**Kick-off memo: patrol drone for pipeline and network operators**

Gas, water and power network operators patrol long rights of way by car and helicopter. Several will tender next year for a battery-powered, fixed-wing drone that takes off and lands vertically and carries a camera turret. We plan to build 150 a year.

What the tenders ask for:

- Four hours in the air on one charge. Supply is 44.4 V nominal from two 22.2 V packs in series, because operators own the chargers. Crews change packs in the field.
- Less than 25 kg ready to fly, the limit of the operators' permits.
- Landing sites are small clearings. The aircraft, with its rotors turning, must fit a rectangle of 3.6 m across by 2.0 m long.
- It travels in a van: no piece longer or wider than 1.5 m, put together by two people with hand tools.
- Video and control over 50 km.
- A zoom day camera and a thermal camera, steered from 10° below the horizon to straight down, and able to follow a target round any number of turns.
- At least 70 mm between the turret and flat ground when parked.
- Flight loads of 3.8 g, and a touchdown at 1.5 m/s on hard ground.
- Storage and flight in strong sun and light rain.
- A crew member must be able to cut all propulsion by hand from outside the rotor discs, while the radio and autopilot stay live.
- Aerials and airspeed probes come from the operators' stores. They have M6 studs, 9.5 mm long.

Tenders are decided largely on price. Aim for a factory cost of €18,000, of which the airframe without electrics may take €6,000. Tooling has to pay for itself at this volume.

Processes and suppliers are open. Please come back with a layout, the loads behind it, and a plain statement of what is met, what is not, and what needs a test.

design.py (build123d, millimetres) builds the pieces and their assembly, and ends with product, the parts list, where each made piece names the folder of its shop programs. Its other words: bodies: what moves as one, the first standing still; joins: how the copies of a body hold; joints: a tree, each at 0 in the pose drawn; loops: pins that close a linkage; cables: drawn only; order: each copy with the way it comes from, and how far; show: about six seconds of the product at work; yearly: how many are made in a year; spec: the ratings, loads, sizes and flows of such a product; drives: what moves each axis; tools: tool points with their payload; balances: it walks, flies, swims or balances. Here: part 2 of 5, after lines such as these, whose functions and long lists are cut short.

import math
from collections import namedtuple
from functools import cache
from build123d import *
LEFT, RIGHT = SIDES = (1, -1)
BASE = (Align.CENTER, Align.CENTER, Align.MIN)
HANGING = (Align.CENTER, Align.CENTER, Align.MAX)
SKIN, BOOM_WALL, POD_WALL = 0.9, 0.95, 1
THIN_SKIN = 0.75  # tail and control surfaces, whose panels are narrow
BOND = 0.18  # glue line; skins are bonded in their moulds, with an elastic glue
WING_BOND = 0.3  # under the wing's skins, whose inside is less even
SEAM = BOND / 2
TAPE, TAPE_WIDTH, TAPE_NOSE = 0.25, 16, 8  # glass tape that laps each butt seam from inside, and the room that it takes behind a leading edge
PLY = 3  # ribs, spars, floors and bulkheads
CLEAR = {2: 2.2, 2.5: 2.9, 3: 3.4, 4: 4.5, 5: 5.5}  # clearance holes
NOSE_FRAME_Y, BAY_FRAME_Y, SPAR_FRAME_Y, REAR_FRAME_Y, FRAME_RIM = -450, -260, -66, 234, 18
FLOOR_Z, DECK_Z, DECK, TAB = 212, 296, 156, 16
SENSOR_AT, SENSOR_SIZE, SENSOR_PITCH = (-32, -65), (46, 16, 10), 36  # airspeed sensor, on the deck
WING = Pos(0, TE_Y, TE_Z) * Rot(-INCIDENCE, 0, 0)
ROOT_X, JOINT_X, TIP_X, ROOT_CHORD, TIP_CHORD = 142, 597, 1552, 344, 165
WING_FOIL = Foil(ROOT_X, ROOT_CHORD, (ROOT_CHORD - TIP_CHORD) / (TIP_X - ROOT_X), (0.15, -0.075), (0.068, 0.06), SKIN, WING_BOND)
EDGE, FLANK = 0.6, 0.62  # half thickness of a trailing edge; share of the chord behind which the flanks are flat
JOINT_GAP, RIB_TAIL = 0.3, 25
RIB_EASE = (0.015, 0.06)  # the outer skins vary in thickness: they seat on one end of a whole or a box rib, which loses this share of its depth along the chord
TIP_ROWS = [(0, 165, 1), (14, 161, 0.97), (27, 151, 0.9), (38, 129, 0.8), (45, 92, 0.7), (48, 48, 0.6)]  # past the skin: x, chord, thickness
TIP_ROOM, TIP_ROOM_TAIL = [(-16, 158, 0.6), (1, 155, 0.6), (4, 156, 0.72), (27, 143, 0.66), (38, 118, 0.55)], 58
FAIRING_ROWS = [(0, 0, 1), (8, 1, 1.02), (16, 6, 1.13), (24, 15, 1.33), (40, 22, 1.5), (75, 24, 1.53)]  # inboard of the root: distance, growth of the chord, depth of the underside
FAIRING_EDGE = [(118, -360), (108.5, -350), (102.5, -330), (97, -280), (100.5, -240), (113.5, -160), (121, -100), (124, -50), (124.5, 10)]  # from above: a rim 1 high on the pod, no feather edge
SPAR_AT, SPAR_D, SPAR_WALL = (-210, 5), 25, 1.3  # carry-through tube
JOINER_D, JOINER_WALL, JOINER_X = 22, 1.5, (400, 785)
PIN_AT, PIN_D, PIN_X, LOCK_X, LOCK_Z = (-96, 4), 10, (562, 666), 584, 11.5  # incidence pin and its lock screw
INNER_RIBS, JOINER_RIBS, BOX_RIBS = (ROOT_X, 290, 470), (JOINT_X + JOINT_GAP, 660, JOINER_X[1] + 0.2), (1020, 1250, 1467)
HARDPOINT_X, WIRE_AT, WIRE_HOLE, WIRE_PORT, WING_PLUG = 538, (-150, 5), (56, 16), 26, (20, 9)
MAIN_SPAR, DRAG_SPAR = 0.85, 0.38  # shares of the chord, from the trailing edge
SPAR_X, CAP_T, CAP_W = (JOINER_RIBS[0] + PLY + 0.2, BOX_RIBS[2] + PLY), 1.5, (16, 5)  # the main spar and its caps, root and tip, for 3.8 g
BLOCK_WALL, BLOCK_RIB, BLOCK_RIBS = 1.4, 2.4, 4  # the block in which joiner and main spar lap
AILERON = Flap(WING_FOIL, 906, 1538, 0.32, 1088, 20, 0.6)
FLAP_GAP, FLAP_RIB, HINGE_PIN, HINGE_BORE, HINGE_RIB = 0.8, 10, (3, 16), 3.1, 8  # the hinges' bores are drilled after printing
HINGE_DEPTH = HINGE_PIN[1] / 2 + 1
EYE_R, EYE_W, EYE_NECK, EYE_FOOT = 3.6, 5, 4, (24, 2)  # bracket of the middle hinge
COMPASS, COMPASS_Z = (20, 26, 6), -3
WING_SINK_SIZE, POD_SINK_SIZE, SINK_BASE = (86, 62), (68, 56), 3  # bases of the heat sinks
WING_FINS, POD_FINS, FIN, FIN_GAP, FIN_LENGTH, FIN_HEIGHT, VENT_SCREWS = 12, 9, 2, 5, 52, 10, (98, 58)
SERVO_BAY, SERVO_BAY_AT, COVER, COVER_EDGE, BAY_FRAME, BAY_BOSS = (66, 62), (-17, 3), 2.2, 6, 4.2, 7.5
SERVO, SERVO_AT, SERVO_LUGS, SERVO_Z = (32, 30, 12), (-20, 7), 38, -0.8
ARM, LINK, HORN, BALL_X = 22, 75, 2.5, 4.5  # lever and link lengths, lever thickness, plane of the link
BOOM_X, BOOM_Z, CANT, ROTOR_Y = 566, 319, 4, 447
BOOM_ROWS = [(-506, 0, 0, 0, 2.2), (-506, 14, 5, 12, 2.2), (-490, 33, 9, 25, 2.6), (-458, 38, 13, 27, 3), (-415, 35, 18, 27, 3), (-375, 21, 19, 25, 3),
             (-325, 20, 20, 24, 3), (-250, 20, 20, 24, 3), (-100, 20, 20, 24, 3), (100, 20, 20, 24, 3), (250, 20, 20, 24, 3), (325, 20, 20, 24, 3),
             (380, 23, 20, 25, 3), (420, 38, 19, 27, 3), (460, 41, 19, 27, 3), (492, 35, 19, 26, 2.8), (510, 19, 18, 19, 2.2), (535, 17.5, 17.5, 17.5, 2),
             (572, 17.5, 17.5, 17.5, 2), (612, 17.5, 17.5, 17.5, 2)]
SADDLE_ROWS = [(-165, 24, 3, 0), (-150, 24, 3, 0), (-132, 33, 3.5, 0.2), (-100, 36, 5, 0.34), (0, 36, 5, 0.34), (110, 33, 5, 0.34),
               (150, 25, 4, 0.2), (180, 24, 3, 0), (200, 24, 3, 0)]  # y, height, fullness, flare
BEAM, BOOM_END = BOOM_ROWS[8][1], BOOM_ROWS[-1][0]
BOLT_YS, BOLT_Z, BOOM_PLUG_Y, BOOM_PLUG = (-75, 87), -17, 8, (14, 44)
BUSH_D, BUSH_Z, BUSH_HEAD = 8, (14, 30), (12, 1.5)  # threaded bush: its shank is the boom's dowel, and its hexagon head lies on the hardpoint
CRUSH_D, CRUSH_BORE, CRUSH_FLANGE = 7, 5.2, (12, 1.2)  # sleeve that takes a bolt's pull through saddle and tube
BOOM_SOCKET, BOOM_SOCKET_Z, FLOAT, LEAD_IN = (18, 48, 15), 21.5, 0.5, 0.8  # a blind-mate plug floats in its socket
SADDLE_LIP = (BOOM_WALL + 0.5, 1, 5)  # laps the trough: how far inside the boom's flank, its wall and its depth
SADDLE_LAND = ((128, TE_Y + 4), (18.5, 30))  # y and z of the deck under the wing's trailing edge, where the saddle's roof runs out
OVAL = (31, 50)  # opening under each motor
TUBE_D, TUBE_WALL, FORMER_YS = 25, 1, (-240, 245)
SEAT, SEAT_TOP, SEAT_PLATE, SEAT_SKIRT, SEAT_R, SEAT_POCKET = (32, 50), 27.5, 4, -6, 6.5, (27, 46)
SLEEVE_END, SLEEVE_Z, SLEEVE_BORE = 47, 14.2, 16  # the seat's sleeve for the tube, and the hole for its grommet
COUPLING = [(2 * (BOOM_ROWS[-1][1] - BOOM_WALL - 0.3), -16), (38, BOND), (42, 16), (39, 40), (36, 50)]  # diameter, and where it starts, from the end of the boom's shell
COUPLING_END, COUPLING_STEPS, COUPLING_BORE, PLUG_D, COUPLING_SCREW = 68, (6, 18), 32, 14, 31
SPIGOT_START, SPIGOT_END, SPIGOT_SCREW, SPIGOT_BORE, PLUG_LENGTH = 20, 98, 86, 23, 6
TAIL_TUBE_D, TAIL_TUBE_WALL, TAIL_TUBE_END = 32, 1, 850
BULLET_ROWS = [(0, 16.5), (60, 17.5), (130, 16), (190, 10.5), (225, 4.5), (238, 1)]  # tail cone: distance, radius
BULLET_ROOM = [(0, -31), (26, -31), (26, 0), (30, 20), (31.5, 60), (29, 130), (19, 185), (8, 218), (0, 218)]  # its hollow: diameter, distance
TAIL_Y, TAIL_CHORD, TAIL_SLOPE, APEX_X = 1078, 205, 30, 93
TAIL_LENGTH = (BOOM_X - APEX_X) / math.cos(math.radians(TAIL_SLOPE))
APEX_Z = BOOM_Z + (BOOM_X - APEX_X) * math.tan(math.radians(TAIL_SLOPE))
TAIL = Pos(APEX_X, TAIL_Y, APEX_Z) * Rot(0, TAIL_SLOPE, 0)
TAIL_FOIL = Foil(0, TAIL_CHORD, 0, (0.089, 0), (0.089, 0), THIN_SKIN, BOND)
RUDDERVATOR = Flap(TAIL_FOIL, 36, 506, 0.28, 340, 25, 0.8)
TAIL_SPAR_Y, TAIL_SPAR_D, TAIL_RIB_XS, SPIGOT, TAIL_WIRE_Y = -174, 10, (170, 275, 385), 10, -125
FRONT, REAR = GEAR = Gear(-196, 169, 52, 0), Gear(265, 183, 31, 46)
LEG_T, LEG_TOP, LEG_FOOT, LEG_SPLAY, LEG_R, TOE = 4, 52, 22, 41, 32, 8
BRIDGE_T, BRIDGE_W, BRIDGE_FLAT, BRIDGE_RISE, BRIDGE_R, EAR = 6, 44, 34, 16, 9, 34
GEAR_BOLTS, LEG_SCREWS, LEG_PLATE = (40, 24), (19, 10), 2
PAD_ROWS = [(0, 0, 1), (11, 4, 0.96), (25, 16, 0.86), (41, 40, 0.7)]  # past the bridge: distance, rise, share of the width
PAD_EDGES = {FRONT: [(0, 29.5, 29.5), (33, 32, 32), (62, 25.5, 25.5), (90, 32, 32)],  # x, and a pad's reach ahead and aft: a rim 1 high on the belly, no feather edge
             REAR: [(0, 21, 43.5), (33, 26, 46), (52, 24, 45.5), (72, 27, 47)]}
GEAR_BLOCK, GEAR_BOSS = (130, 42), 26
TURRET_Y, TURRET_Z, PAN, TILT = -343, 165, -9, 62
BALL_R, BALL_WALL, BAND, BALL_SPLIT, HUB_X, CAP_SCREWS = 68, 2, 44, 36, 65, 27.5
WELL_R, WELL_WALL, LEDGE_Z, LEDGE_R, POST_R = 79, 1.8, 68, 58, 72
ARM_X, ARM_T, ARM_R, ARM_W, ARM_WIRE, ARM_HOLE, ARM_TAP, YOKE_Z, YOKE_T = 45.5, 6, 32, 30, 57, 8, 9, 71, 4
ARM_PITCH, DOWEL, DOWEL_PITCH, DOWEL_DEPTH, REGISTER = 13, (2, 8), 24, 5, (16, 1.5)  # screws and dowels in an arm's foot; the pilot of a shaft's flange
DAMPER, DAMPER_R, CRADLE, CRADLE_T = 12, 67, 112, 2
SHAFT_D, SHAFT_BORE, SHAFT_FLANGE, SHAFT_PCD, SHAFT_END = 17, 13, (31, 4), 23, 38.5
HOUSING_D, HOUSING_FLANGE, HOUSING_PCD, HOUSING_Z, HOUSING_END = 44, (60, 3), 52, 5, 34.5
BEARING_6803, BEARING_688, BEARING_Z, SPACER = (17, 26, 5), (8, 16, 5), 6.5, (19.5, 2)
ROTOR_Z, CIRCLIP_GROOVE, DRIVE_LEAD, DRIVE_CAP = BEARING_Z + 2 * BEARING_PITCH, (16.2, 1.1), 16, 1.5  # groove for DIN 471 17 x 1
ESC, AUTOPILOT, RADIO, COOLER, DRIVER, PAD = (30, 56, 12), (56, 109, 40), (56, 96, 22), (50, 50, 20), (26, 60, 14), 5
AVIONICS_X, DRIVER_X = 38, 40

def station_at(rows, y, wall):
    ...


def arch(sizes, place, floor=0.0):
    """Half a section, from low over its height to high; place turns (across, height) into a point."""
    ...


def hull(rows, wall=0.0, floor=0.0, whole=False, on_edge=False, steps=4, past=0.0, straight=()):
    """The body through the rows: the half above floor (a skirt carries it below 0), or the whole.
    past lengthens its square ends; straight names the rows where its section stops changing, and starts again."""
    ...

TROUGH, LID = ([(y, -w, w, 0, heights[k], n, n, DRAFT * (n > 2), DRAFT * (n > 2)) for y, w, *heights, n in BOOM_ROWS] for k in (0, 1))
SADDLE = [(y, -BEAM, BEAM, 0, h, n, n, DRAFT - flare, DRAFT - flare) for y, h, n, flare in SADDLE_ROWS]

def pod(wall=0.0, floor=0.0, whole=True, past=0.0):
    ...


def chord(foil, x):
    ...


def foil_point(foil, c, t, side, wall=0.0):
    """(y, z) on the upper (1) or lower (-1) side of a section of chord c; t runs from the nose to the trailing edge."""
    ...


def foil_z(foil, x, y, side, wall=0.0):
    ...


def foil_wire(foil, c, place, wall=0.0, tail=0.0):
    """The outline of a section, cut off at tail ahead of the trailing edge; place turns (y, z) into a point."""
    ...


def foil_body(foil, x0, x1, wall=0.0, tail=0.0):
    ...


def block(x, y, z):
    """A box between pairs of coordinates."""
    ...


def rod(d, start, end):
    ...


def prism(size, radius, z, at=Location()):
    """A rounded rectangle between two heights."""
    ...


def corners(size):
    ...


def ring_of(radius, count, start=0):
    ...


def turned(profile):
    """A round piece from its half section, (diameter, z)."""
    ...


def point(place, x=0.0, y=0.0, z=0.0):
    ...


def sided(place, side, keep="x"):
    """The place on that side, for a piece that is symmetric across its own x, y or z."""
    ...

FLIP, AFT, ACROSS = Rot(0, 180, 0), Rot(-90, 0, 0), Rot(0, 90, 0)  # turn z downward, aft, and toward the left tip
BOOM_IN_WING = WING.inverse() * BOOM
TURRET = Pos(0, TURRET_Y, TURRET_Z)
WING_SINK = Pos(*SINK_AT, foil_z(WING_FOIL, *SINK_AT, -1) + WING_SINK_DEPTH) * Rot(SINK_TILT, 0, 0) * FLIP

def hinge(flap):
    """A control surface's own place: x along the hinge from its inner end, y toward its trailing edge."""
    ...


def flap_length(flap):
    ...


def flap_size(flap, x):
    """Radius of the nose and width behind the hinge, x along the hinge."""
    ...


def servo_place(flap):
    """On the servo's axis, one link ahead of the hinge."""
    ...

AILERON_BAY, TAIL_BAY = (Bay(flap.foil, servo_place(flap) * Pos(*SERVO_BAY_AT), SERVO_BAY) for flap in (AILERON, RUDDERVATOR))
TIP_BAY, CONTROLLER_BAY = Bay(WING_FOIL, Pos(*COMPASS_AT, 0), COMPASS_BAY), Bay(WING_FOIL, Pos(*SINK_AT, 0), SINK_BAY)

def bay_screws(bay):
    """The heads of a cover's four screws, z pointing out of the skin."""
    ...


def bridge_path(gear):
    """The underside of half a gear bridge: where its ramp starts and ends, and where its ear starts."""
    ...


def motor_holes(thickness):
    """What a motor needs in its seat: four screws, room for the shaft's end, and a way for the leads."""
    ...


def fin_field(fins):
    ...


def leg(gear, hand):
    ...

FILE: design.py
def make_rear_leg_right():
    return leg(REAR, RIGHT)


def make_leg_plate():
    with BuildPart() as plate:
        with BuildSketch():
            RectangleRounded(EAR, LEG_TOP, 3, align=(Align.MIN, Align.CENTER))
            with Locations([(LEG_SCREWS[0], side * LEG_SCREWS[1]) for side in SIDES]):
                Circle(CLEAR[4] / 2, mode=Mode.SUBTRACT)
        extrude(amount=LEG_PLATE)
    return plate.part


def gear_pad(gear):
    """The blister in the belly that a bridge bears on."""
    y, z, slope = gear.y, gear.z, math.tan(math.radians(BRIDGE_RISE))
    ramp, knee, _ = bridge_path(gear)
    kink = ramp.X - (ramp.Y + BRIDGE_T / math.cos(math.radians(BRIDGE_RISE)) - BRIDGE_T) / slope
    half = [(kink, BRIDGE_T), (knee.X - 2, BRIDGE_T + (knee.X - 2 - kink) * slope), (knee.X + 11, 70)]
    edge = sorted({(side * x, ahead, aft) for x, ahead, aft in PAD_EDGES[gear] for side in SIDES})

    def outline(dy, lift, narrow=1.0):
        return Wire.make_polygon([(x * narrow, y + dy, z + h + lift) for x, h in [*half, *((-x, h) for x, h in half[::-1])]])
    with BuildPart() as pad:
        add(Solid.make_loft([outline(side * BRIDGE_W / 2, 0) for side in SIDES], ruled=True))
        for side in SIDES:
            add(Solid.make_loft([outline(side * (BRIDGE_W / 2 + dy), *sizes) for dy, *sizes in PAD_ROWS]))
        add(pod(-0.05), mode=Mode.SUBTRACT)
        with BuildSketch(Plane.XY.offset(z)):
            with BuildLine():
                front, rear = Spline([(x, y - ahead) for x, ahead, _ in edge]), Spline([(x, y + aft) for x, _, aft in edge])
                for end in (0, 1):
                    Line(front @ end, rear @ end)
            make_face()
        extrude(amount=70, mode=Mode.INTERSECT)
        for x, dy in corners(GEAR_BOLTS):
            add(rod(CLEAR[4], (x, y + dy, z), (x, y + dy, z + 30)), mode=Mode.SUBTRACT)
    return pad.part


def make_front_gear_pad():
    return gear_pad(FRONT)


def make_rear_gear_pad():
    return gear_pad(REAR)


def gear_block(y, z):
    """Spreads a bridge's bolts over the inside of the belly; the inserts go in from above."""
    with BuildPart() as backing:
        add(prism(GEAR_BLOCK, 6, (z, z + 34), Pos(0, y)))
        add(pod(POD_WALL + 2.6), mode=Mode.SUBTRACT)
        for x, dy in corners(GEAR_BOLTS):
            add(block((0, math.copysign(GEAR_BLOCK[0] / 2 - 8, x)), (y + dy - 1.5, y + dy + 1.5), (z, z + GEAR_BOSS - 2)))
            add(rod(11, (x, y + dy, z), (x, y + dy, z + GEAR_BOSS)))
        add(pod(POD_WALL + BOND), mode=Mode.INTERSECT)
        for x, dy in corners(GEAR_BOLTS):
            add(rod(CLEAR[4], (x, y + dy, z), (x, y + dy, z + GEAR_BOSS)), mode=Mode.SUBTRACT)
            add(rod(5, (x, y + dy, z + GEAR_BOSS - 8), (x, y + dy, z + GEAR_BOSS)), mode=Mode.SUBTRACT)
    return backing.part


def make_front_gear_block():
    return gear_block(FRONT.y, FRONT.z)


def make_rear_gear_block():
    return gear_block(REAR.y, REAR.z)


# ---------------------------------------------------------------- wing

def skin(foil, x0, x1, side, openings=()):
    """The upper (1) or lower (-1) skin of a panel."""
    with BuildPart() as half:
        add(foil_body(foil, x0, x1))
        add(foil_body(foil, x0 - 1, x1 + 1, foil.skin), mode=Mode.SUBTRACT)
        split(bisect_by=Plane.XY.offset(side * SEAM), keep=Keep.TOP if side > 0 else Keep.BOTTOM)
        for opening in openings:
            add(opening, mode=Mode.SUBTRACT)
    return half.part


def in_wing(y):
    """Where the boom's upright at y passes through the lower skin."""
    at = point(BOOM_IN_WING, 0, y, 20)
    return at.X, at.Y


def flap_notch(flap):
    """The room that a control surface takes out of its panel."""
    ends = (-FLAP_GAP, flap_length(flap) + FLAP_GAP)
    outline = [point(hinge(flap), x, -flap.cove * flap_size(flap, x)[0]) for x in ends] + [point(hinge(flap), x, 100) for x in ends[::-1]]
    return [(p.X, p.Y) for p in outline]


def upright(outline, radius=0.0):
    """An opening through both skins."""
    with BuildPart() as opening:
        with BuildSketch():
            Polygon(*outline, align=None)
            if radius:
                fillet(vertices(), radius)
        extrude(amount=40, both=True)
    return opening.part


def window(place, size):
    return [tuple(point(place, x, y))[:2] for x, y in (corners(size)[k] for k in (0, 2, 3, 1))]


def bay_opening(bay):
    return upright(window(bay.place, [v + 0.6 for v in bay.size]), 3.3)


def round_opening(at, d):
    return rod(d, (*at, -40), (*at, 40))


INNER_X, OUTER_X = (ROOT_X, JOINT_X), (JOINT_X + JOINT_GAP, TIP_X)
TAIL_X = (RUDDERVATOR.start - FLAP_GAP, RUDDERVATOR.end + FLAP_GAP)
TAIL_CUT = -flap_notch(RUDDERVATOR)[0][1]
OPENINGS = {  # what the router takes out of each skin
    "inner upper": [round_opening((LOCK_X, PIN_AT[0]), 9)],
    "inner lower": [bay_opening(CONTROLLER_BAY), upright(window(Pos(*in_wing(BOOM_PLUG_Y)), (BOOM_PLUG[0] + 5, BOOM_PLUG[1] + 5)), 3), *(round_opening(in_wing(y), BUSH_D + 2) for y in BOLT_YS)],
    "outer upper": [upright(flap_notch(AILERON), 1.6)],
    "outer lower": [upright(flap_notch(AILERON), 1.6), bay_opening(AILERON_BAY), bay_opening(TIP_BAY)],
    "tail lower": [bay_opening(TAIL_BAY)]}


def make_inner_upper_skin_left():
    return skin(WING_FOIL, *INNER_X, 1, OPENINGS["inner upper"])


def make_inner_lower_skin_left():
    return skin(WING_FOIL, *INNER_X, -1, OPENINGS["inner lower"])


def make_outer_upper_skin_left():
    return skin(WING_FOIL, *OUTER_X, 1, OPENINGS["outer upper"])


def make_outer_lower_skin_left():
    return skin(WING_FOIL, *OUTER_X, -1, OPENINGS["outer lower"])


def make_root_fairing_left():
    def section(inboard, growth, depth):
        return foil_wire(WING_FOIL, ROOT_CHORD + growth, lambda y, z: Vector(ROOT_X - BOND - inboard, y + growth / 4, z * depth if z < 0 else z * ROOT_CHORD / (ROOT_CHORD + 2 * growth)))
    with BuildPart() as fairing:
        add(Solid.make_loft([section(*row) for row in FAIRING_ROWS]))
        add(WING.inverse() * pod(-0.1), mode=Mode.SUBTRACT)
        with BuildSketch():
            with BuildLine():
                Spline(FAIRING_EDGE)
                Polyline(FAIRING_EDGE[0], (0, FAIRING_EDGE[0][1]), (0, FAIRING_EDGE[-1][1]), FAIRING_EDGE[-1])
            make_face()
        extrude(amount=40, both=True, mode=Mode.SUBTRACT)
        with BuildSketch(Plane.YZ) as hollow:
            add(Face(foil_wire(WING_FOIL, ROOT_CHORD, Vector, 4, 2 * RIB_TAIL)))
            with Locations(SPAR_AT):
                Rectangle(SPAR_D + 6, 80, mode=Mode.SUBTRACT)
                Circle(SPAR_D / 2 + 0.1)
        extrude(hollow.sketch, ROOT_X, mode=Mode.SUBTRACT)
    return fairing.part


def rib(foil, x, holes, slots, tail=RIB_TAIL, nose=None):
    """A plywood rib, x aft and y up: round holes (centre, diameter) and lightening slots (centre, size)."""
    c, ease = chord(foil, x + PLY), RIB_EASE[bool(nose)] * (x > JOINT_X)
    with BuildPart() as web:
        with BuildSketch():
            add(Face(foil_wire(foil, c, lambda y, z: Vector(y, z * (1 - ease * abs(y + (tail if nose else c)) / c)), foil.skin + foil.bond, tail)))
            if nose:
                with Locations((-nose, 0)):
                    Rectangle(c, c, align=(Align.MAX, Align.CENTER), mode=Mode.SUBTRACT)
            for at, d in holes:
                with Locations(at):
                    Circle(d / 2, mode=Mode.SUBTRACT)
            for at, size in slots:
                with Locations(at):
                    RectangleRounded(*size, size[1] / 2 - 1, mode=Mode.SUBTRACT)
        extrude(amount=PLY)
    return web.part


def nose_tape(foil, span):
    """Bonded into the lower skin's leading edge; the upper skin closes on it."""
    ends = [(x, TAPE_NOSE - 1 - chord(foil, x)) for x in span]
    with BuildPart() as tape:
        add(upright([*ends, *((x, y - 20) for x, y in ends[::-1])]))
        add(foil_body(foil, span[0] - 1, span[1] + 1, foil.skin + foil.bond), mode=Mode.INTERSECT)
        add(foil_body(foil, span[0] - 2, span[1] + 2, foil.skin + foil.bond + TAPE), mode=Mode.SUBTRACT)
    return tape.part


INNER_TAPE_X, OUTER_TAPE_X = (ROOT_X + PLY + 1, HARDPOINT_X - 1), (SPAR_X[0] + 1, AILERON.end - 1)


def inner_rib(x):
    nose = chord(WING_FOIL, x + PLY) - TAPE_NOSE if x > ROOT_X else None
    return rib(WING_FOIL, x, [(SPAR_AT, SPAR_D + 0.2), ((-247, 5), 18)], [(WIRE_AT, WIRE_HOLE), ((-92, 4), (34, 9))], nose=nose)


def make_root_rib():
    return inner_rib(INNER_RIBS[0])


def make_inner_rib():
    return inner_rib(INNER_RIBS[1])


def make_boom_rib():
    return inner_rib(INNER_RIBS[2])


def make_joint_rib():
    with BuildPart() as web:
        add(rib(WING_FOIL, JOINER_RIBS[0], [(SPAR_AT, JOINER_D + 0.2), (PIN_AT, PIN_D + 0.2)], []))
        with Locations(WIRE_AT):
            Box(WING_PLUG[0] + 0.2, WING_PLUG[1] + 0.2, 3 * PLY, mode=Mode.SUBTRACT)
    return web.part


def make_pin_rib():  # stands behind the spar block
    return rib(WING_FOIL, JOINER_RIBS[1], [(PIN_AT, PIN_D + 0.2)], [(WIRE_AT, WIRE_HOLE)], nose=-SPAR_AT[0] - JOINER_D / 2 - 0.1 - BLOCK_WALL - 0.15)


def spar_rib(x, slots, tail):
    """Its nose reaches the main spar's web between the caps."""
    nose = MAIN_SPAR * chord(WING_FOIL, x + PLY) - PLY / 2
    with BuildPart() as web:
        add(rib(WING_FOIL, x, [], slots, tail, nose))
        for side in SIDES:
            edge = cap_edge(x + PLY, side, 1)
            add(block((-nose - 1, edge.Y + 1), (side * (min(side * cap_edge(x + PLY, side, 0).Z, side * edge.Z) - CAP_T - 0.6), side * 40), (0, PLY)), mode=Mode.SUBTRACT)
    return web.part


def make_joiner_rib():  # closes the spar block, and stops the joiner
    return spar_rib(JOINER_RIBS[2], [(WIRE_AT, WIRE_HOLE), ((-88, 3.5), (34, 8))], RIB_TAIL)


def box_rib(x):
    """Stands between the main spar and the drag spar."""
    c = chord(WING_FOIL, x + PLY)
    return spar_rib(x, [((-0.62 * c, 0.02 * c), (0.3 * c, 0.06 * c))], DRAG_SPAR * chord(WING_FOIL, x) + PLY / 2 + 0.3)


def make_servo_rib():
    return box_rib(BOX_RIBS[0])


def make_middle_rib():
    return box_rib(BOX_RIBS[1])


def make_end_rib():
    return box_rib(BOX_RIBS[2])


def spar_place(foil, share, x0, x1):
    """A flat spar along one share of the chord: x along it, y up."""
    start, end = (Vector(x, -share * chord(foil, x), 0) for x in (x0, x1))
    return Plane(start, x_dir=end - start, z_dir=(end - start).cross(Vector(0, 0, 1))).location


def spar(foil, share, x0, x1, edge=None):
    length = math.hypot(x1 - x0, share * foil.taper * (x1 - x0))

    def under_skin(x, side):  # the glue line widens outboard, so that the skins seat at the root first
        return side * min(side * foil_z(foil, x, dy - share * chord(foil, x), side, foil.skin + foil.bond + (0 if x == x0 else BOND)) for dy in (-PLY / 2, PLY / 2))
    edge = edge or under_skin
    with BuildPart() as web:
        with BuildSketch():
            Polygon((0, edge(x0, -1)), (length, edge(x1, -1)), (length, edge(x1, 1)), (0, edge(x0, 1)), align=None)
        extrude(amount=PLY / 2, both=True)
    return web.part


MAIN_SPAR_RUN = (WING_FOIL, MAIN_SPAR, *SPAR_X)
DRAG_SPAR_RUN = (WING_FOIL, DRAG_SPAR, AILERON.start + 1, AILERON.end - 1)
TAIL_WEB_RUN = (TAIL_FOIL, 0.335, TAIL_X[0] + SPIGOT + 0.3, TAIL_X[1] - SPIGOT - 0.3)


def cap_edge(x, side, across):
    """On the front (-1) or rear (1) edge of a spar cap's outer face, or in its middle; the edges lie one glue line off the skin."""
    c, along = chord(WING_FOIL, x), (x - SPAR_X[0]) / (SPAR_X[1] - SPAR_X[0])
    half = (CAP_W[0] + (CAP_W[1] - CAP_W[0]) * along) / 2
    front, rear = (Vector(x, *foil_point(WING_FOIL, c, math.sqrt(1 - MAIN_SPAR + dy / c), side, SKIN + WING_BOND + BOND * along)) for dy in (-half, half))
    return (front + rear) / 2 + (rear - front) * across / 2


def cap_place(side):
    """x runs along the cap, and z toward its skin."""
    root, tip = (cap_edge(x, side, 0) for x in SPAR_X)
    return Plane(root, x_dir=tip - root, z_dir=(tip - root).cross(cap_edge(SPAR_X[0], side, 1) - root) * side).location


def under_cap(x, side):
    """Where the web's edge meets a cap."""
    cap = Plane(cap_place(side) * Pos(0, 0, -CAP_T - 0.05))
    return side * min(side * cap.intersect(Axis((x, dy - MAIN_SPAR * chord(WING_FOIL, x), 0), (0, 0, 1))).Z for dy in (-PLY / 2, PLY / 2))


def make_main_spar():
    return spar(*MAIN_SPAR_RUN, under_cap)

def make_spar_cap():
    start, end = 1, SPAR_X[1] - SPAR_X[0]
    with BuildPart() as cap:
        with BuildSketch():
            Polygon((start, -CAP_W[0] / 2), (end, -CAP_W[1] / 2), (end, CAP_W[1] / 2), (start, CAP_W[0] / 2), align=None)
        extrude(amount=-CAP_T)
    return cap.part


def make_spar_block_left():  # a sleeve on the joiner and a wall on the main spar's web, with a shelf and ribs between them
    (y, z), span, web = SPAR_AT, (SPAR_X[0], JOINER_X[1]), spar_place(*MAIN_SPAR_RUN)
    sleeve, face, long = JOINER_D + 0.2 + 2 * BLOCK_WALL, -PLY / 2 - 0.1, (-20, span[1] - span[0] + 20)
    pitch = (span[1] - span[0] - BLOCK_RIB) / (BLOCK_RIBS - 1)
    with BuildPart() as joint:
        add(rod(sleeve, (span[0], y, z), (span[1], y, z)))
        add(web * block(long, (-30, 30), (face - BLOCK_WALL, face)))
        add(block(span, (-ROOT_CHORD, y), (z - BLOCK_WALL / 2, z + BLOCK_WALL / 2)))
        add([block((x, x + BLOCK_RIB), (-ROOT_CHORD, y + sleeve / 2), (-30, 30)) for x in (span[0] + k * pitch for k in range(BLOCK_RIBS))])
        add(foil_body(WING_FOIL, *span, SKIN + WING_BOND + BOND), mode=Mode.INTERSECT)
        add(web * block(long, (-40, 40), (face, 2 * ROOT_X)), mode=Mode.SUBTRACT)
        add([cap_place(side) * block(long, (-CAP_W[0] / 2 - 0.3, CAP_W[0] / 2 + 0.3), (-CAP_T - 0.15, 10)) for side in SIDES], mode=Mode.SUBTRACT)
        add(rod(JOINER_D + 0.2, (span[0], y, z), (span[1], y, z)), mode=Mode.SUBTRACT)
    return joint.part


def make_drag_spar():
    return spar(*DRAG_SPAR_RUN)


def tube(d, wall, length):
    with BuildPart() as pipe:
        with BuildSketch():
            Circle(d / 2)
            Circle(d / 2 - wall, mode=Mode.SUBTRACT)
        extrude(amount=length)
    return pipe.part


def make_carry_through_spar():
    return tube(SPAR_D, SPAR_WALL, 2 * JOINT_X - 1)


def make_wing_joiner():
    return tube(JOINER_D, JOINER_WALL, JOINER_X[1] - JOINER_X[0])


PIN_LENGTH = PIN_X[1] - PIN_X[0]
PIN_PROFILE = [(0, 0), (PIN_D - 2, 0), (PIN_D, 1.5), (PIN_D, PIN_LENGTH - 0.5), (PIN_D - 1, PIN_LENGTH), (0, PIN_LENGTH)]


def make_incidence_pin():
    with BuildPart() as pin:
        add(turned(PIN_PROFILE))
        add(rod(4, (-PIN_D, 0, LOCK_X - PIN_X[0]), (PIN_D, 0, LOCK_X - PIN_X[0])), mode=Mode.SUBTRACT)
    return pin.part


def make_hardpoint_left():  # carries the boom, the spar's end and the outer panel's pin and plug
    end, socket = JOINT_X - JOINT_GAP, BOOM_IN_WING * Pos(0, BOOM_PLUG_Y, BOOM_SOCKET_Z)
    with BuildPart() as room:
        with BuildSketch(Plane.YZ.offset(HARDPOINT_X - 1)):
            add(Face(foil_wire(WING_FOIL, chord(WING_FOIL, JOINT_X), Vector, SKIN + 1.7, 2 * RIB_TAIL + 4)))
            for at, d in ((SPAR_AT, SPAR_D + 5), (PIN_AT, PIN_D + 5)):
                with Locations(at):
                    Circle(d / 2, mode=Mode.SUBTRACT)
                    Rectangle(8, 80, mode=Mode.SUBTRACT)
        extrude(amount=end - 3 - HARDPOINT_X)
        for y in BOLT_YS:
            add(prism((BUSH_HEAD[0] + 7, 36), 8, (0, 60), BOOM_IN_WING * Pos(0, y - math.copysign(8, y))), mode=Mode.SUBTRACT)
        add(prism([v + 5 for v in BOOM_SOCKET[:2]], 3, (-10, 4), socket), mode=Mode.SUBTRACT)
        add(rod(13, (LOCK_X, PIN_AT[0], -30), (LOCK_X, PIN_AT[0], 30)), mode=Mode.SUBTRACT)
    with BuildPart() as hardpoint:
        add(foil_body(WING_FOIL, HARDPOINT_X, end, SKIN + WING_BOND, 2 * RIB_TAIL))
        add(room.part, mode=Mode.SUBTRACT)
        for at, d in ((SPAR_AT, SPAR_D + 0.2), (PIN_AT, PIN_D + 0.3)):
            add(rod(d, (HARDPOINT_X, *at), (end, *at)), mode=Mode.SUBTRACT)
        add(Solid.make_cone(PIN_D / 2 + 0.1, PIN_D / 2 + 1.1, 1, Plane((end - 1, *PIN_AT), z_dir=(1, 0, 0))), mode=Mode.SUBTRACT)
        add(rod(CLEAR[4], (LOCK_X, PIN_AT[0], PIN_AT[1] - 6.5), (LOCK_X, PIN_AT[0], 30)), mode=Mode.SUBTRACT)
        add(rod(8.5, (LOCK_X, PIN_AT[0], LOCK_Z), (LOCK_X, PIN_AT[0], 30)), mode=Mode.SUBTRACT)
        add(block((end - 5, end), [WIRE_AT[0] + side * (WING_PLUG[0] / 2 + 0.1) for side in SIDES], [WIRE_AT[1] + side * (WING_PLUG[1] / 2 + 0.1) for side in SIDES]), mode=Mode.SUBTRACT)
        for y in BOLT_YS:
            add(rod(BUSH_D + 0.1, point(BOOM_IN_WING, 0, y, 10), point(BOOM_IN_WING, 0, y, BUSH_Z[1] + 1)), mode=Mode.SUBTRACT)
            add(BOOM_IN_WING * Pos(0, y, BUSH_Z[1]) * hexagon(BUSH_HEAD[0] + 0.3, 0, 30), mode=Mode.SUBTRACT)
        add(prism([v + 0.2 for v in BOOM_SOCKET[:2]], 1, (-12, 5), socket), mode=Mode.SUBTRACT)
    return hardpoint.part


BUSH_OUTSIDE = [(BUSH_D - 1, BUSH_Z[0]), (BUSH_D, BUSH_Z[0] + 1), (BUSH_D, BUSH_Z[1])]


def make_boom_insert():  # goes in from above, so that the bolt draws its head on to the hardpoint
    with BuildPart() as bush:
        add(turned([*BUSH_OUTSIDE, (5, BUSH_Z[1]), (5, BUSH_Z[0])]))
        add(Pos(0, 0, BUSH_Z[1]) * hexagon(BUSH_HEAD[0], 5, BUSH_HEAD[1]))
    return bush.part


def hinge_bore(flap, x0, x1):
    return rod(HINGE_BORE, point(hinge(flap), x0), point(hinge(flap), x1))


def make_hinge_rib_left():
    with BuildPart() as bearing:
        add(foil_body(WING_FOIL, AILERON.start - HINGE_RIB - FLAP_GAP, AILERON.start - FLAP_GAP, SKIN + WING_BOND, RIB_TAIL))
        add(block((0, TIP_X), (-ROOT_CHORD, -112), (-40, 40)), mode=Mode.SUBTRACT)
        add(upright(flap_notch(AILERON)), mode=Mode.SUBTRACT)
        add(hinge_bore(AILERON, -2 * HINGE_RIB, 1), mode=Mode.SUBTRACT)
    return bearing.part


def make_wing_tip_left():  # a printed cap closes the formed skins
    def sections(rows, tail=0, lift=0):
        return [foil_wire(WING_FOIL, c, lambda y, z: Vector(TIP_X + BOND + x, y, z * thick + lift), 0, tail) for x, c, thick in rows]
    with BuildPart() as tip:
        add(Solid.make_loft(sections(TIP_ROWS)))
        add(foil_body(WING_FOIL, AILERON.end + FLAP_GAP, TIP_X + 1, SKIN + WING_BOND + BOND, RIB_TAIL))
        add(upright(flap_notch(AILERON)), mode=Mode.SUBTRACT)
        add(hinge_bore(AILERON, flap_length(AILERON), flap_length(AILERON) + HINGE_DEPTH), mode=Mode.SUBTRACT)
        add(Solid.make_loft(sections(TIP_ROOM, TIP_ROOM_TAIL, 0.7), ruled=True), mode=Mode.SUBTRACT)
    return tip.part


def under_bay(bay, wall):
    """The panel round a bay, less a wall."""
    return foil_body(bay.foil, round(bay.place.position.X) - bay.size[0], round(bay.place.position.X) + bay.size[0], wall)


def bay_frame(bay, depth=BAY_FRAME):
    """Bonded inside the skin round an opening: a ledge for the cover, and four threaded inserts."""
    with BuildPart() as frame:
        add(prism([v + 9 for v in bay.size], 5, (-30, 0), bay.place))
        add(under_bay(bay, depth), mode=Mode.SUBTRACT)
        add(prism([v - 5 for v in bay.size], 12, (-31, 1), bay.place), mode=Mode.SUBTRACT)
        for screw in bay_screws(bay):
            add(rod(9, point(screw, z=3), point(screw, z=-BAY_BOSS)))
            add(rod(4, point(screw, z=4), point(screw, z=-BAY_BOSS - depth)), mode=Mode.SUBTRACT)
        add(under_bay(bay, bay.foil.skin + bay.foil.bond), mode=Mode.INTERSECT)
        add(prism([v + 0.6 for v in bay.size], 3.3, (-30, 0), bay.place) - under_bay(bay, COVER), mode=Mode.SUBTRACT)
    return frame.part


def bay_cover(bay, seats, holes):
    """A flush cover with seats on its inside."""
    with BuildPart() as cover:
        add(prism(bay.size, 3, (-30, 0), bay.place))
        add(under_bay(bay, COVER), mode=Mode.SUBTRACT)
        add(seats)
        add(under_bay(bay, 0), mode=Mode.INTERSECT)
        for screw in bay_screws(bay):
            add(screw * turned([(0, 2), (6.8, 2), (6.8, 0.04), (CLEAR[3], -1.66), (CLEAR[3], -4), (0, -4)]), mode=Mode.SUBTRACT)
        for hole in holes:
            add(hole, mode=Mode.SUBTRACT)
    return cover.part


LUGS = [(SERVO_AT[0], SERVO_AT[1] + side * SERVO_LUGS / 2) for side in SIDES]


def servo_cover(flap, bay):
    servo = servo_place(flap)
    seats = [rod(6, point(servo, *at, -20), point(servo, *at, -1)) for at in LUGS]
    holes = [rod(1.7, point(servo, *at, -6.5), point(servo, *at, 0)) for at in LUGS]
    bed = prism([v + 0.4 for v in SERVO[:2]], 1, (-SERVO[2] / 2 - 0.1, 0), servo * Pos(*SERVO_AT))
    return bay_cover(bay, seats, [*holes, bed, prism((HORN + 2.5, 22), 2, (-20, 0), servo)])


def make_aileron_bay_frame_left():
    return bay_frame(AILERON_BAY)


def make_aileron_cover_left():
    return servo_cover(AILERON, AILERON_BAY)


def make_compass_bay_frame_left():
    return bay_frame(TIP_BAY)


def make_compass_cover_left():
    return bay_cover(TIP_BAY, [prism(COMPASS[:2], 2, (-20, COMPASS_Z), TIP_BAY.place)], [])


def make_controller_bay_frame_left():
    return bay_frame(CONTROLLER_BAY, 2 * BAY_FRAME)


def make_controller_cover_left():  # comes off with the heat sink and both controllers
    return bay_cover(CONTROLLER_BAY, [prism(WING_SINK_SIZE, 4, (0, FIN_HEIGHT), WING_SINK)], [prism((fin_field(WING_FINS) + 2, FIN_LENGTH + 2), 1.8, (-1, 2 * FIN_HEIGHT), WING_SINK)])


# ---------------------------------------------------------------- control surfaces

def flap_body(flap, x0, x1, wall=0.0):
    """A wedge with a round nose about the hinge."""
    def section(x):
        radius, back = flap_size(flap, x)
        lean = math.asin(radius / math.hypot(back, EDGE)) - math.atan2(EDGE, back)
        tangent, edge = Vector(0, math.sin(lean), math.cos(lean)) * (radius - wall), max(EDGE - wall, 0.15 if wall <= THIN_SKIN else 1)
        points = [(x, tangent.Y, tangent.Z), (x, tangent.Y + (tangent.Z - edge) / math.tan(lean), edge)]
        points += [(x, y, -z) for _, y, z in points[::-1]]
        return Wire([Edge.make_three_point_arc(points[-1], (x, wall - radius, 0), points[0]), *(Edge.make_line(a, b) for a, b in zip(points, points[1:]))])
    return Solid.make_loft([section(x0), section(x1)], ruled=True)


def nose_slot(flap):
    """The way in for the bracket of the middle hinge."""
    middle = flap_length(flap) / 2
    return prism((EYE_W + 2 * FLAP_GAP, 12), 2.1, (-20, 20), Pos(middle, -0.35 * flap_size(flap, middle)[0] - 6))


def flap_skin(flap, side):
    with BuildPart() as half:
        add(flap_body(flap, 0, flap_length(flap)))
        add(flap_body(flap, -1, flap_length(flap) + 1, THIN_SKIN), mode=Mode.SUBTRACT)
        add(nose_slot(flap), mode=Mode.SUBTRACT)
        split(bisect_by=Plane.XY.offset(side * SEAM), keep=Keep.TOP if side > 0 else Keep.BOTTOM)
    return half.part


def flap_rib(flap, x, pin=True):
    """Closes a surface's end and holds its hinge pin, or backs its horn."""
    with BuildPart() as web:
        add(flap_body(flap, x, x + FLAP_RIB, THIN_SKIN + BOND))
        add(rod(HINGE_PIN[0] + 0.1 if pin else 6, (x, 0, 0), (x + FLAP_RIB, 0, 0)), mode=Mode.SUBTRACT)
    return web.part


def flap_fork(flap):
    """The rib that holds the middle hinge's pin, on both sides of the bracket's eye."""
    middle, half = flap_length(flap) / 2, HINGE_PIN[1] / 2
    with BuildPart() as fork:
        add(flap_body(flap, middle - half, middle + half, THIN_SKIN + BOND))
        add(rod(HINGE_PIN[0] + 0.1, (middle - half, 0, 0), (middle + half, 0, 0)), mode=Mode.SUBTRACT)
        add(block([middle + side * (EYE_W / 2 + FLAP_GAP) for side in SIDES], (-20, EYE_R + 1), (-20, 20)), mode=Mode.SUBTRACT)
    return fork.part


def bracket_place(flap, run):
    """In the middle of a hinge; z points ahead, square to the spar."""
    return Location(point(hinge(flap), flap_length(flap) / 2), spar_place(*run).orientation)


def hinge_bracket(flap, run):
    """Bonded to the spar, with the surface as its jig."""
    reach = (bracket_place(flap, run).inverse() * spar_place(*run)).position.Z - PLY / 2 - 0.1
    with BuildPart() as bracket:
        with BuildSketch(Plane.YZ):
            Circle(EYE_R)
            Rectangle(EYE_NECK, reach, align=(Align.CENTER, Align.MIN))
            Circle(HINGE_BORE / 2, mode=Mode.SUBTRACT)
        extrude(amount=EYE_W / 2, both=True)
        add(prism((EYE_FOOT[0], 2 * flap_size(flap, flap_length(flap) / 2)[0] - 4), 2, (reach - EYE_FOOT[1], reach)))
    return bracket.part


def make_aileron_fork():
    return flap_fork(AILERON)


def make_aileron_bracket():
    return hinge_bracket(AILERON, DRAG_SPAR_RUN)


def make_ruddervator_fork():
    return flap_fork(RUDDERVATOR)


def make_ruddervator_bracket():
    return hinge_bracket(RUDDERVATOR, TAIL_WEB_RUN)


def make_aileron_skin_a():  # upper on the left wing, lower on the right
    return flap_skin(AILERON, 1)


def make_aileron_skin_b():
    return flap_skin(AILERON, -1)


def make_aileron_inner_rib():
    return flap_rib(AILERON, 0)


def make_aileron_horn_rib():
    return flap_rib(AILERON, AILERON.horn - AILERON.start - FLAP_RIB / 2, pin=False)


def make_aileron_outer_rib():
    return flap_rib(AILERON, flap_length(AILERON) - FLAP_RIB)


def make_ruddervator_skin():
    return flap_skin(RUDDERVATOR, 1)


def make_ruddervator_rib():
    return flap_rib(RUDDERVATOR, 0)


def horn(flap):
    """Bonded under the surface; its eye hangs one arm's length below the hinge."""
    radius, back = flap_size(flap, flap.horn - flap.start)
    lean = math.degrees(math.asin(radius / math.hypot(back, EDGE)) - math.atan2(EDGE, back))
    flank = Rot(lean, 0, 0) * Pos(0, 0, -radius - 0.1)
    with BuildPart() as lever:
        with BuildSketch(Plane.YZ):
            Polygon(*(tuple(point(flank, 0, y, -1))[1:] for y in (24, 4)), (-3.5, 1 - ARM), (3, -2 - ARM), align=None)
            with Locations((0, -ARM)):
                Circle(3.7)
                Circle(CLEAR[2] / 2, mode=Mode.SUBTRACT)
        extrude(amount=HORN / 2, both=True)
        add(prism((12, 24), 3, (-1.5, 0), flank * Pos(0, 15)))
    return lever.part


def make_aileron_horn():
    return horn(AILERON)


def make_ruddervator_horn():
    return horn(RUDDERVATOR)


# ---------------------------------------------------------------- booms

@cache
def boom_half(lid, wall=0.0, floor=0.0, past=0.0):
    return hull(LID if lid else TROUGH, wall, floor, steps=3, past=past, straight=(7, 10, 18))


def oval(y):
    with BuildPart() as opening:
        with BuildSketch():
            with Locations((0, y)):
                Ellipse(OVAL[0] / 2, OVAL[1] / 2)
        extrude(amount=40)
    return opening.part


OPENINGS["trough"] = [*(oval(end * ROTOR_Y) for end in (-1, 1)), *(round_opening((0, y), 11) for y in BOLT_YS)]
OPENINGS["front lid"], OPENINGS["rear lid"] = ([prism([v + 0.4 for v in SEAT], SEAT_R + 0.2, (0, 40), Pos(0, end * ROTOR_Y))] for end in (-1, 1))
SADDLE_YS = (SADDLE_ROWS[0][0], SADDLE_ROWS[-1][0])
LID_YS = {"front lid": (BOOM_ROWS[0][0] - 1, SADDLE_YS[0] - BOND), "rear lid": (SADDLE_YS[1] + BOND, BOOM_END + 1)}


def boom_shell(name):
    with BuildPart() as shell:
        add(boom_half(name in LID_YS, 0, SEAM))
        if name in LID_YS:
            add(block((-50, 50), LID_YS[name], (-1, 50)), mode=Mode.INTERSECT)
        add(boom_half(name in LID_YS, BOOM_WALL, 0, 1), mode=Mode.SUBTRACT)
        add(OPENINGS[name], mode=Mode.SUBTRACT)
    return shell.part


def make_boom_trough():  # drawn keel up
    return boom_shell("trough")


def make_boom_front_lid():
    return boom_shell("front lid")


def make_boom_rear_lid():
    return boom_shell("rear lid")


def make_boom_saddle_left():  # the pylon between boom and wing
    span = (BOOM_X - 60, BOOM_X + 60)
    above = Solid.extrude(Face(Wire.make_polygon([(x, y, -0.3) for x, y in (*((x, -0.5 - chord(WING_FOIL, x)) for x in span), *((x, 0.5) for x in span[::-1]))])), (0, 0, 40))
    with BuildPart() as saddle:
        add(hull(SADDLE, 0, SEAM, steps=3))
        add(hull(SADDLE, 1.8, steps=3, past=1), mode=Mode.SUBTRACT)
        webs = [block((-40, 40), (y - 8, y + 8), (1, 30)) for y in BOLT_YS]
        webs += [block((-40, 40), (BOOM_PLUG_Y - BOOM_PLUG[1] / 2 - 3, BOOM_PLUG_Y + BOOM_PLUG[1] / 2 + 3), (13, 16)), block((-40, 40), *SADDLE_LAND)]
        add([web & hull(SADDLE, 0.9, steps=3) for web in webs])
        for y in BOLT_YS:
            add(rod(2 * -BOLT_Z - 1, (0, y - 8, 0), (0, y + 8, 0)))
            add(rod(CRUSH_FLANGE[0], (0, y, BOLT_Z), (0, y, 0)))
            add(block((-20, 20), (y - 9, y + 9), (-20, BOLT_Z + CRUSH_FLANGE[1])), mode=Mode.SUBTRACT)
        inside, wall, depth = SADDLE_LIP
        for side in SIDES:
            lip = [side * (BEAM - inside - dx) for dx in (wall, 0, -0.6)]
            add([block(lip[:2], SADDLE_YS, (-depth, 1)), block(lip[::2], SADDLE_YS, (SEAM + 0.2, SEAM + 0.2 + wall))])
        add(BOOM_IN_WING.inverse() * foil_body(WING_FOIL, *span, -0.02), mode=Mode.SUBTRACT)
        add(BOOM_IN_WING.inverse() * above, mode=Mode.SUBTRACT)
        add(rod(TUBE_D + 0.2, (0, -ROTOR_Y, 0), (0, ROTOR_Y, 0)), mode=Mode.SUBTRACT)
        for y in BOLT_YS:
            add([round_opening((0, y), CRUSH_D + 0.1), rod(BUSH_D + 0.2, (0, y, BUSH_Z[0] - 0.2), (0, y, 40))], mode=Mode.SUBTRACT)
        add(prism([v + 0.2 for v in BOOM_PLUG], 3, (0, 30), Pos(0, BOOM_PLUG_Y)), mode=Mode.SUBTRACT)
    return saddle.part


CRUSH_OUTSIDE = [(CRUSH_FLANGE[0], BOLT_Z), (CRUSH_FLANGE[0], BOLT_Z + CRUSH_FLANGE[1]), (CRUSH_D, BOLT_Z + CRUSH_FLANGE[1]), (CRUSH_D, BUSH_Z[0] - 0.3), (CRUSH_D - 0.3, BUSH_Z[0])]


def make_crush_sleeve():  # the bolt clamps it against the boom insert, metal on metal; it also keeps the leads off the bolt
    return turned([*CRUSH_OUTSIDE, (CRUSH_BORE, BUSH_Z[0]), (CRUSH_BORE, BOLT_Z)])


def boom_tape(span, side):
    """Bonded into the trough's rim; the lid closes on it."""
    def across(y):
        lid, trough = (arch(station_at(rows, y, BOOM_WALL + BOND), lambda x, z: Vector(-side * x, y, up * z)) for rows, up in ((LID, 1), (TROUGH, -1)))
        outside = [lid @ (TAPE_WIDTH / 2 / lid.length), min(lid @ 0, trough @ 0, key=lambda p: abs(p.X)), trough @ (TAPE_WIDTH / 2 / trough.length)]
        return Wire.make_polygon([*outside, *(p - Vector(side * TAPE, 0, 0) for p in outside[::-1])])
    return Solid.make_loft([across(span[0] + (span[1] - span[0]) * k / 30) for k in range(31)])


BOOM_TAPE_YS = {"Boom front tape": (BOOM_ROWS[2][0] + 10, FORMER_YS[0] - PLY - 1), "Boom rear tape": (FORMER_YS[1] + 1, BOOM_END + COUPLING[0][1] - 1)}


def make_boom_former():
    with BuildPart() as former:
        with BuildSketch():
            add(Face(Wire([arch(station_at(rows, 0, BOOM_WALL + BOND), lambda x, z: Vector(x, side * z)) for rows, side in ((LID, 1), (TROUGH, -1))])))
            Circle(TUBE_D / 2 + 0.1, mode=Mode.SUBTRACT)
        extrude(amount=PLY)
    return former.part


TUBE_END = ROTOR_Y - SEAT[1] / 2
STUB_Y = (ROTOR_Y + SEAT[1] / 2, BOOM_END + COUPLING_STEPS[0])
TUBE_SLOT = (BOOM_PLUG[0] + 1, BOOM_PLUG[1] + 2)


def make_boom_tube():
    with BuildPart() as pipe:
        add(rod(TUBE_D, (0, -TUBE_END, 0), (0, TUBE_END, 0)))
        add(rod(TUBE_D - 2 * TUBE_WALL, (0, -TUBE_END, 0), (0, TUBE_END, 0)), mode=Mode.SUBTRACT)
        add([round_opening((0, y), CRUSH_D + 0.1) for y in BOLT_YS], mode=Mode.SUBTRACT)
        add(prism(TUBE_SLOT, 3.5, (0, TUBE_D), Pos(0, BOOM_PLUG_Y)), mode=Mode.SUBTRACT)
    return pipe.part


def make_boom_stub():
    return tube(TUBE_D, TUBE_WALL, STUB_Y[1] - STUB_Y[0])


def motor_seat(ends):
    """A hollow pedestal with a sleeve for the boom's tube at one end or both; the screws are reached from below."""
    with BuildPart() as seat:
        add(prism(SEAT, SEAT_R, (SEAT_SKIRT, SEAT_TOP)))
        for end in ends:
            add(block((-SEAT[0] / 2, SEAT[0] / 2), (end * (SEAT[1] / 2 - SEAT_R), end * SLEEVE_END), (-SLEEVE_Z, SLEEVE_Z)))
        add(prism(SEAT_POCKET, 5.5, (-SLEEVE_Z, SEAT_TOP - SEAT_PLATE)), mode=Mode.SUBTRACT)
        for end in ends:
            add(rod(TUBE_D + 0.1, (0, end * SEAT[1] / 2, 0), (0, end * SLEEVE_END, 0)), mode=Mode.SUBTRACT)
            add(rod(SLEEVE_BORE, (0, end * SEAT[1] / 4, 0), (0, end * SLEEVE_END, 0)), mode=Mode.SUBTRACT)
        add([Pos(0, 0, SEAT_TOP - SEAT_PLATE) * hole for hole in motor_holes(SEAT_PLATE)], mode=Mode.SUBTRACT)
    return seat.part


def make_front_motor_seat():
    return motor_seat([1])


def make_rear_motor_seat():
    return motor_seat([1, -1])


def stepped(steps, end, chamfer=0.6):
    """The outside of a turned piece from (diameter, start) pairs, with its corners broken."""
    profile = []
    for k, (d, start) in enumerate(steps):
        stop = steps[k + 1][1] if k + 1 < len(steps) else end
        profile += [(d - 2 * chamfer, start), (d, start + chamfer)] if k == 0 or d > steps[k - 1][0] else [(d, start)]
        profile += [(d, stop - chamfer), (d - 2 * chamfer, stop)] if k + 1 == len(steps) or d > steps[k + 1][0] else [(d, stop)]
    return profile


COUPLING_OUTSIDE = stepped(COUPLING, COUPLING_END)
COUPLING_INSIDE = [(TUBE_D + 1.1, COUPLING[0][1]), (TUBE_D + 0.1, COUPLING[0][1] + 0.5), (TUBE_D + 0.1, COUPLING_STEPS[0]), (PLUG_D + 0.1, COUPLING_STEPS[0]),
                   (PLUG_D + 0.1, COUPLING_STEPS[1]), (COUPLING_BORE, COUPLING_STEPS[1]), (COUPLING_BORE, COUPLING_END - 1), (COUPLING_BORE + 2, COUPLING_END)]
SPIGOT_OUTSIDE = stepped([(COUPLING_BORE - 0.06, SPIGOT_START), (COUPLING[-1][0] - 2, COUPLING_END), (TAIL_TUBE_D - 2 * TAIL_TUBE_WALL - 0.1, COUPLING_END + 2)], SPIGOT_END, 0.5)


def make_boom_coupling():  # y points down
    with BuildPart() as coupling:
        add(turned(COUPLING_OUTSIDE + COUPLING_INSIDE[::-1]))
        add(rod(CLEAR[4], (0, 0, COUPLING_SCREW), (0, 30, COUPLING_SCREW)), mode=Mode.SUBTRACT)
    return coupling.part


def make_tail_spigot():
    with BuildPart() as spigot:
        add(turned([*SPIGOT_OUTSIDE, (SPIGOT_BORE, SPIGOT_END), (SPIGOT_BORE, SPIGOT_START + PLUG_LENGTH), (PLUG_D + 0.1, SPIGOT_START + PLUG_LENGTH), (PLUG_D + 0.1, SPIGOT_START)]))
        for d, z in ((4, COUPLING_SCREW), (3, SPIGOT_SCREW)):
            add(rod(d, (0, 0, z), (0, 30, z)), mode=Mode.SUBTRACT)
    return spigot.part


TAIL_TUBE_Y = BOOM_END + COUPLING_END + 2


def make_tail_tube():
    with BuildPart() as pipe:
        add(tube(TAIL_TUBE_D, TAIL_TUBE_WALL, TAIL_TUBE_END - TAIL_TUBE_Y))
        add(rod(CLEAR[3], *((0, y, BOOM_END + SPIGOT_SCREW - TAIL_TUBE_Y) for y in (0, 30))), mode=Mode.SUBTRACT)
    return pipe.part


# ---------------------------------------------------------------- tail

def tail_skin(side, openings=()):
    return skin(TAIL_FOIL, *TAIL_X, side, [block((0, TAIL_LENGTH), (-TAIL_CUT, 1), (-20, 20)), *openings])


def make_tail_upper_skin():
    return tail_skin(1)


def make_tail_lower_skin_left():
    return tail_skin(-1, OPENINGS["tail lower"])


def make_tail_rib():
    return rib(TAIL_FOIL, 0, [((TAIL_SPAR_Y, 0), TAIL_SPAR_D + 0.2)], [((TAIL_WIRE_Y, 0), (56, 10))], TAIL_WEB_RUN[1] * TAIL_CHORD + PLY / 2 + 0.1, TAIL_CHORD - TAPE_NOSE)


def make_tail_web():
    return spar(*TAIL_WEB_RUN)


TAIL_SPAR_X = (TAIL_X[0] - 22, TAIL_X[1] + 20)


def make_tail_spar():
    return tube(TAIL_SPAR_D, 1, TAIL_SPAR_X[1] - TAIL_SPAR_X[0])


def panel_joint(end, inward):
    """What takes one end of a tail panel: a tongue between its skins, and bores for its spar, its hinge pin and its leads."""
    x = TAIL_X[end]
    tongue = foil_body(TAIL_FOIL, *sorted((x - inward * 2, x + inward * SPIGOT)), THIN_SKIN + BOND, TAIL_CUT + 4)
    along = x - RUDDERVATOR.start
    return tongue, [rod(TAIL_SPAR_D + 0.2, (TAIL_SPAR_X[end] - inward * 0.5, TAIL_SPAR_Y, 0), (x + inward * 20, TAIL_SPAR_Y, 0)),
                    hinge_bore(RUDDERVATOR, along - inward * HINGE_DEPTH, along + inward),
                    prism((76, 12), 5, sorted((x - inward * 30, x + inward * (SPIGOT + 1))), Plane.YZ.location * Pos(TAIL_WIRE_Y, 0))]


def make_tail_apex():  # the flat top, with a stub of each slope
    def body(wall, tail, reach):
        mitre, stretch = Pos(APEX_X, TAIL_Y, APEX_Z) * Rot(0, TAIL_SLOPE / 2, 0), 1 / math.cos(math.radians(TAIL_SLOPE / 2))
        sections = [(TAIL * Pos(reach, 0, 0), 1), (mitre, stretch)]
        sections += [(sided(place, RIGHT), scale) for place, scale in sections[::-1]]
        return Solid.make_loft([foil_wire(TAIL_FOIL, TAIL_CHORD, lambda y, z: point(place, 0, y, z * scale), wall, tail) for place, scale in sections], ruled=True)

    def paired(shapes):
        return [shape for left in shapes for shape in (TAIL * left, (TAIL * left).mirror(Plane.YZ))]
    tongue, bores = panel_joint(0, 1)
    bosses = [block((TAIL_SPAR_X[0] - 3, 60), (TAIL_SPAR_Y - 8, TAIL_SPAR_Y + 8), (-20, 20)), block((TAIL_X[0] - 12, 60), (-TAIL_CUT - 4, -TAIL_CUT + 10), (-20, 20))]
    with BuildPart() as room:
        add(body(1.4, 28, TAIL_X[0] - 4))
        add(paired(bosses), mode=Mode.SUBTRACT)
    with BuildPart() as apex:
        add(body(0, 0, TAIL_X[0] - BOND))
        add(paired([tongue]))
        add(room.part, mode=Mode.SUBTRACT)
        add(paired(bores), mode=Mode.SUBTRACT)
    return apex.part

def make_tail_socket_left():  # the boom's tail cone with a stub of the panel, drawn in the panel's place
    tongue, bores = panel_joint(1, -1)
    axis = Pos(TAIL_LENGTH, TAIL_TUBE_END - TAIL_Y, 0) * AFT
    with BuildPart() as bullet:
        with BuildSketch(Plane.XZ):
            with BuildLine():
                Spline([(r, z) for z, r in BULLET_ROWS])
                Polyline(BULLET_ROWS[-1][::-1], (0, BULLET_ROWS[-1][0]), (0, -30), (TAIL_TUBE_D / 2 - 1.8, -30),
                         (TAIL_TUBE_D / 2 - TAIL_TUBE_WALL - 0.1, -29), (TAIL_TUBE_D / 2 - TAIL_TUBE_WALL - 0.1, 0), BULLET_ROWS[0][::-1])
            make_face()
        revolve(axis=Axis.Z)
    with BuildPart() as socket:
        add(foil_body(TAIL_FOIL, TAIL_X[1] + BOND, TAIL_LENGTH))
        add([tongue, axis * bullet.part])
        add(axis * turned(BULLET_ROOM), mode=Mode.SUBTRACT)
        add(bores, mode=Mode.SUBTRACT)
    return socket.part


def make_tail_bay_frame_left():
    return bay_frame(TAIL_BAY)


def make_tail_cover_left():
    return servo_cover(RUDDERVATOR, TAIL_BAY)


# ---------------------------------------------------------------- turret

DAMPERS, POSTS = ring_of(DAMPER_R, 4, 45), ring_of(POST_R, 4)
SHAFT_SCREWS, HOUSING_CLEAR, HOUSING_TAPPED = ring_of(SHAFT_PCD / 2, 4, 45), ring_of(HOUSING_PCD / 2, 3, 0), ring_of(HOUSING_PCD / 2, 3, 60)
CAP_HOLES = [(0, CAP_SCREWS), (CAP_SCREWS, 0), (0, -CAP_SCREWS)]  # an arm's x points down, its y aft
ARM_SCREWS, ARM_DOWELS = ([(side * (ARM_X + ARM_T / 2), end * pitch / 2) for side in SIDES for end in (-1, 1)] for pitch in (ARM_PITCH, DOWEL_PITCH))
SENSOR_SCREWS = [(SENSOR_AT[0] + side * SENSOR_PITCH / 2, SENSOR_AT[1]) for side in SIDES]
DRIVER_SCREWS, RADIO_SCREWS = [(DRIVER_X, y) for y in (-24, 24)], [(AVIONICS_X + x, y) for x, y in corners((44, 84))]


def make_turret_well():  # the black collar in the belly; it carries the dampers and the avionics deck
    with BuildPart() as well:
        Cylinder(WELL_R - 0.15, LEDGE_Z + 3, align=BASE)
        add(block((-22, 22), (NOSE_FRAME_Y + PLY - TURRET_Y, BAY_FRAME_Y - TURRET_Y), (LEDGE_Z - 6, LEDGE_Z + 3)))
        add(TURRET.inverse() * pod(-0.3), mode=Mode.INTERSECT)
        Cylinder(WELL_R - WELL_WALL, LEDGE_Z, align=BASE, mode=Mode.SUBTRACT)
        Cylinder(LEDGE_R, 2 * LEDGE_Z, align=BASE, mode=Mode.SUBTRACT)
        with Locations([(*at, DECK_Z - TURRET_Z) for at in POSTS]):
            Cylinder(5, DECK_Z - TURRET_Z - LEDGE_Z - 1, align=HANGING)
            Cylinder(2, 7, align=HANGING, mode=Mode.SUBTRACT)
        with Locations([(*at, LEDGE_Z) for at in DAMPERS]):
            Cylinder(CLEAR[3] / 2, 8, mode=Mode.SUBTRACT)
    return well.part


def make_turret_cradle():
    with BuildPart() as cradle:
        with BuildSketch():
            RectangleRounded(CRADLE, CRADLE, 10)
            Circle(HOUSING_D / 2 + 0.2, mode=Mode.SUBTRACT)
            with Locations(DAMPERS + HOUSING_TAPPED + DRIVER_SCREWS):
                Circle(CLEAR[3] / 2, mode=Mode.SUBTRACT)
            for angle in (90, 180, 270):
                with PolarLocations(42, 1, angle):
                    RectangleRounded(16, 56, 7, mode=Mode.SUBTRACT)
        extrude(amount=CRADLE_T)
    return cradle.part


def make_avionics_deck():
    with BuildPart() as deck:
        with BuildSketch():
            RectangleRounded(DECK, DECK, 36)
            RectangleRounded(14, 90, 6, mode=Mode.SUBTRACT)
            with Locations(POSTS + RADIO_SCREWS + SENSOR_SCREWS):
                Circle(CLEAR[3] / 2, mode=Mode.SUBTRACT)
        extrude(amount=PLY)
    return deck.part


def make_autopilot_pad():  # soft mount
    with BuildPart() as pad:
        with BuildSketch():
            RectangleRounded(AUTOPILOT[0] - 4, AUTOPILOT[1] - 9, 5)
            RectangleRounded(AUTOPILOT[0] - 28, AUTOPILOT[1] - 40, 5, mode=Mode.SUBTRACT)
        extrude(amount=PAD)
    return pad.part


PILOT_OUTSIDE = [(REGISTER[0] - 0.6, -REGISTER[1]), (REGISTER[0] - 0.02, 0.3 - REGISTER[1]), (REGISTER[0] - 0.02, 0)]
SHAFT_OUTSIDE = [(SHAFT_FLANGE[0], 0), SHAFT_FLANGE, (SPACER[0], SHAFT_FLANGE[1]), (SPACER[0], BEARING_Z), (SHAFT_D + 0.01, BEARING_Z), (SHAFT_D + 0.01, ROTOR_Z - SPACER[1]),
                 (SHAFT_D - 0.04, ROTOR_Z - SPACER[1] + 0.5), (SHAFT_D - 0.04, SHAFT_END - 0.4), (SHAFT_D - 0.84, SHAFT_END)]
HOUSING_OUTSIDE = [(HOUSING_FLANGE[0], HOUSING_Z), (HOUSING_FLANGE[0], HOUSING_Z + HOUSING_FLANGE[1]), (HOUSING_D, HOUSING_Z + HOUSING_FLANGE[1]), (HOUSING_D, HOUSING_END - 0.5), (HOUSING_D - 1, HOUSING_END)]
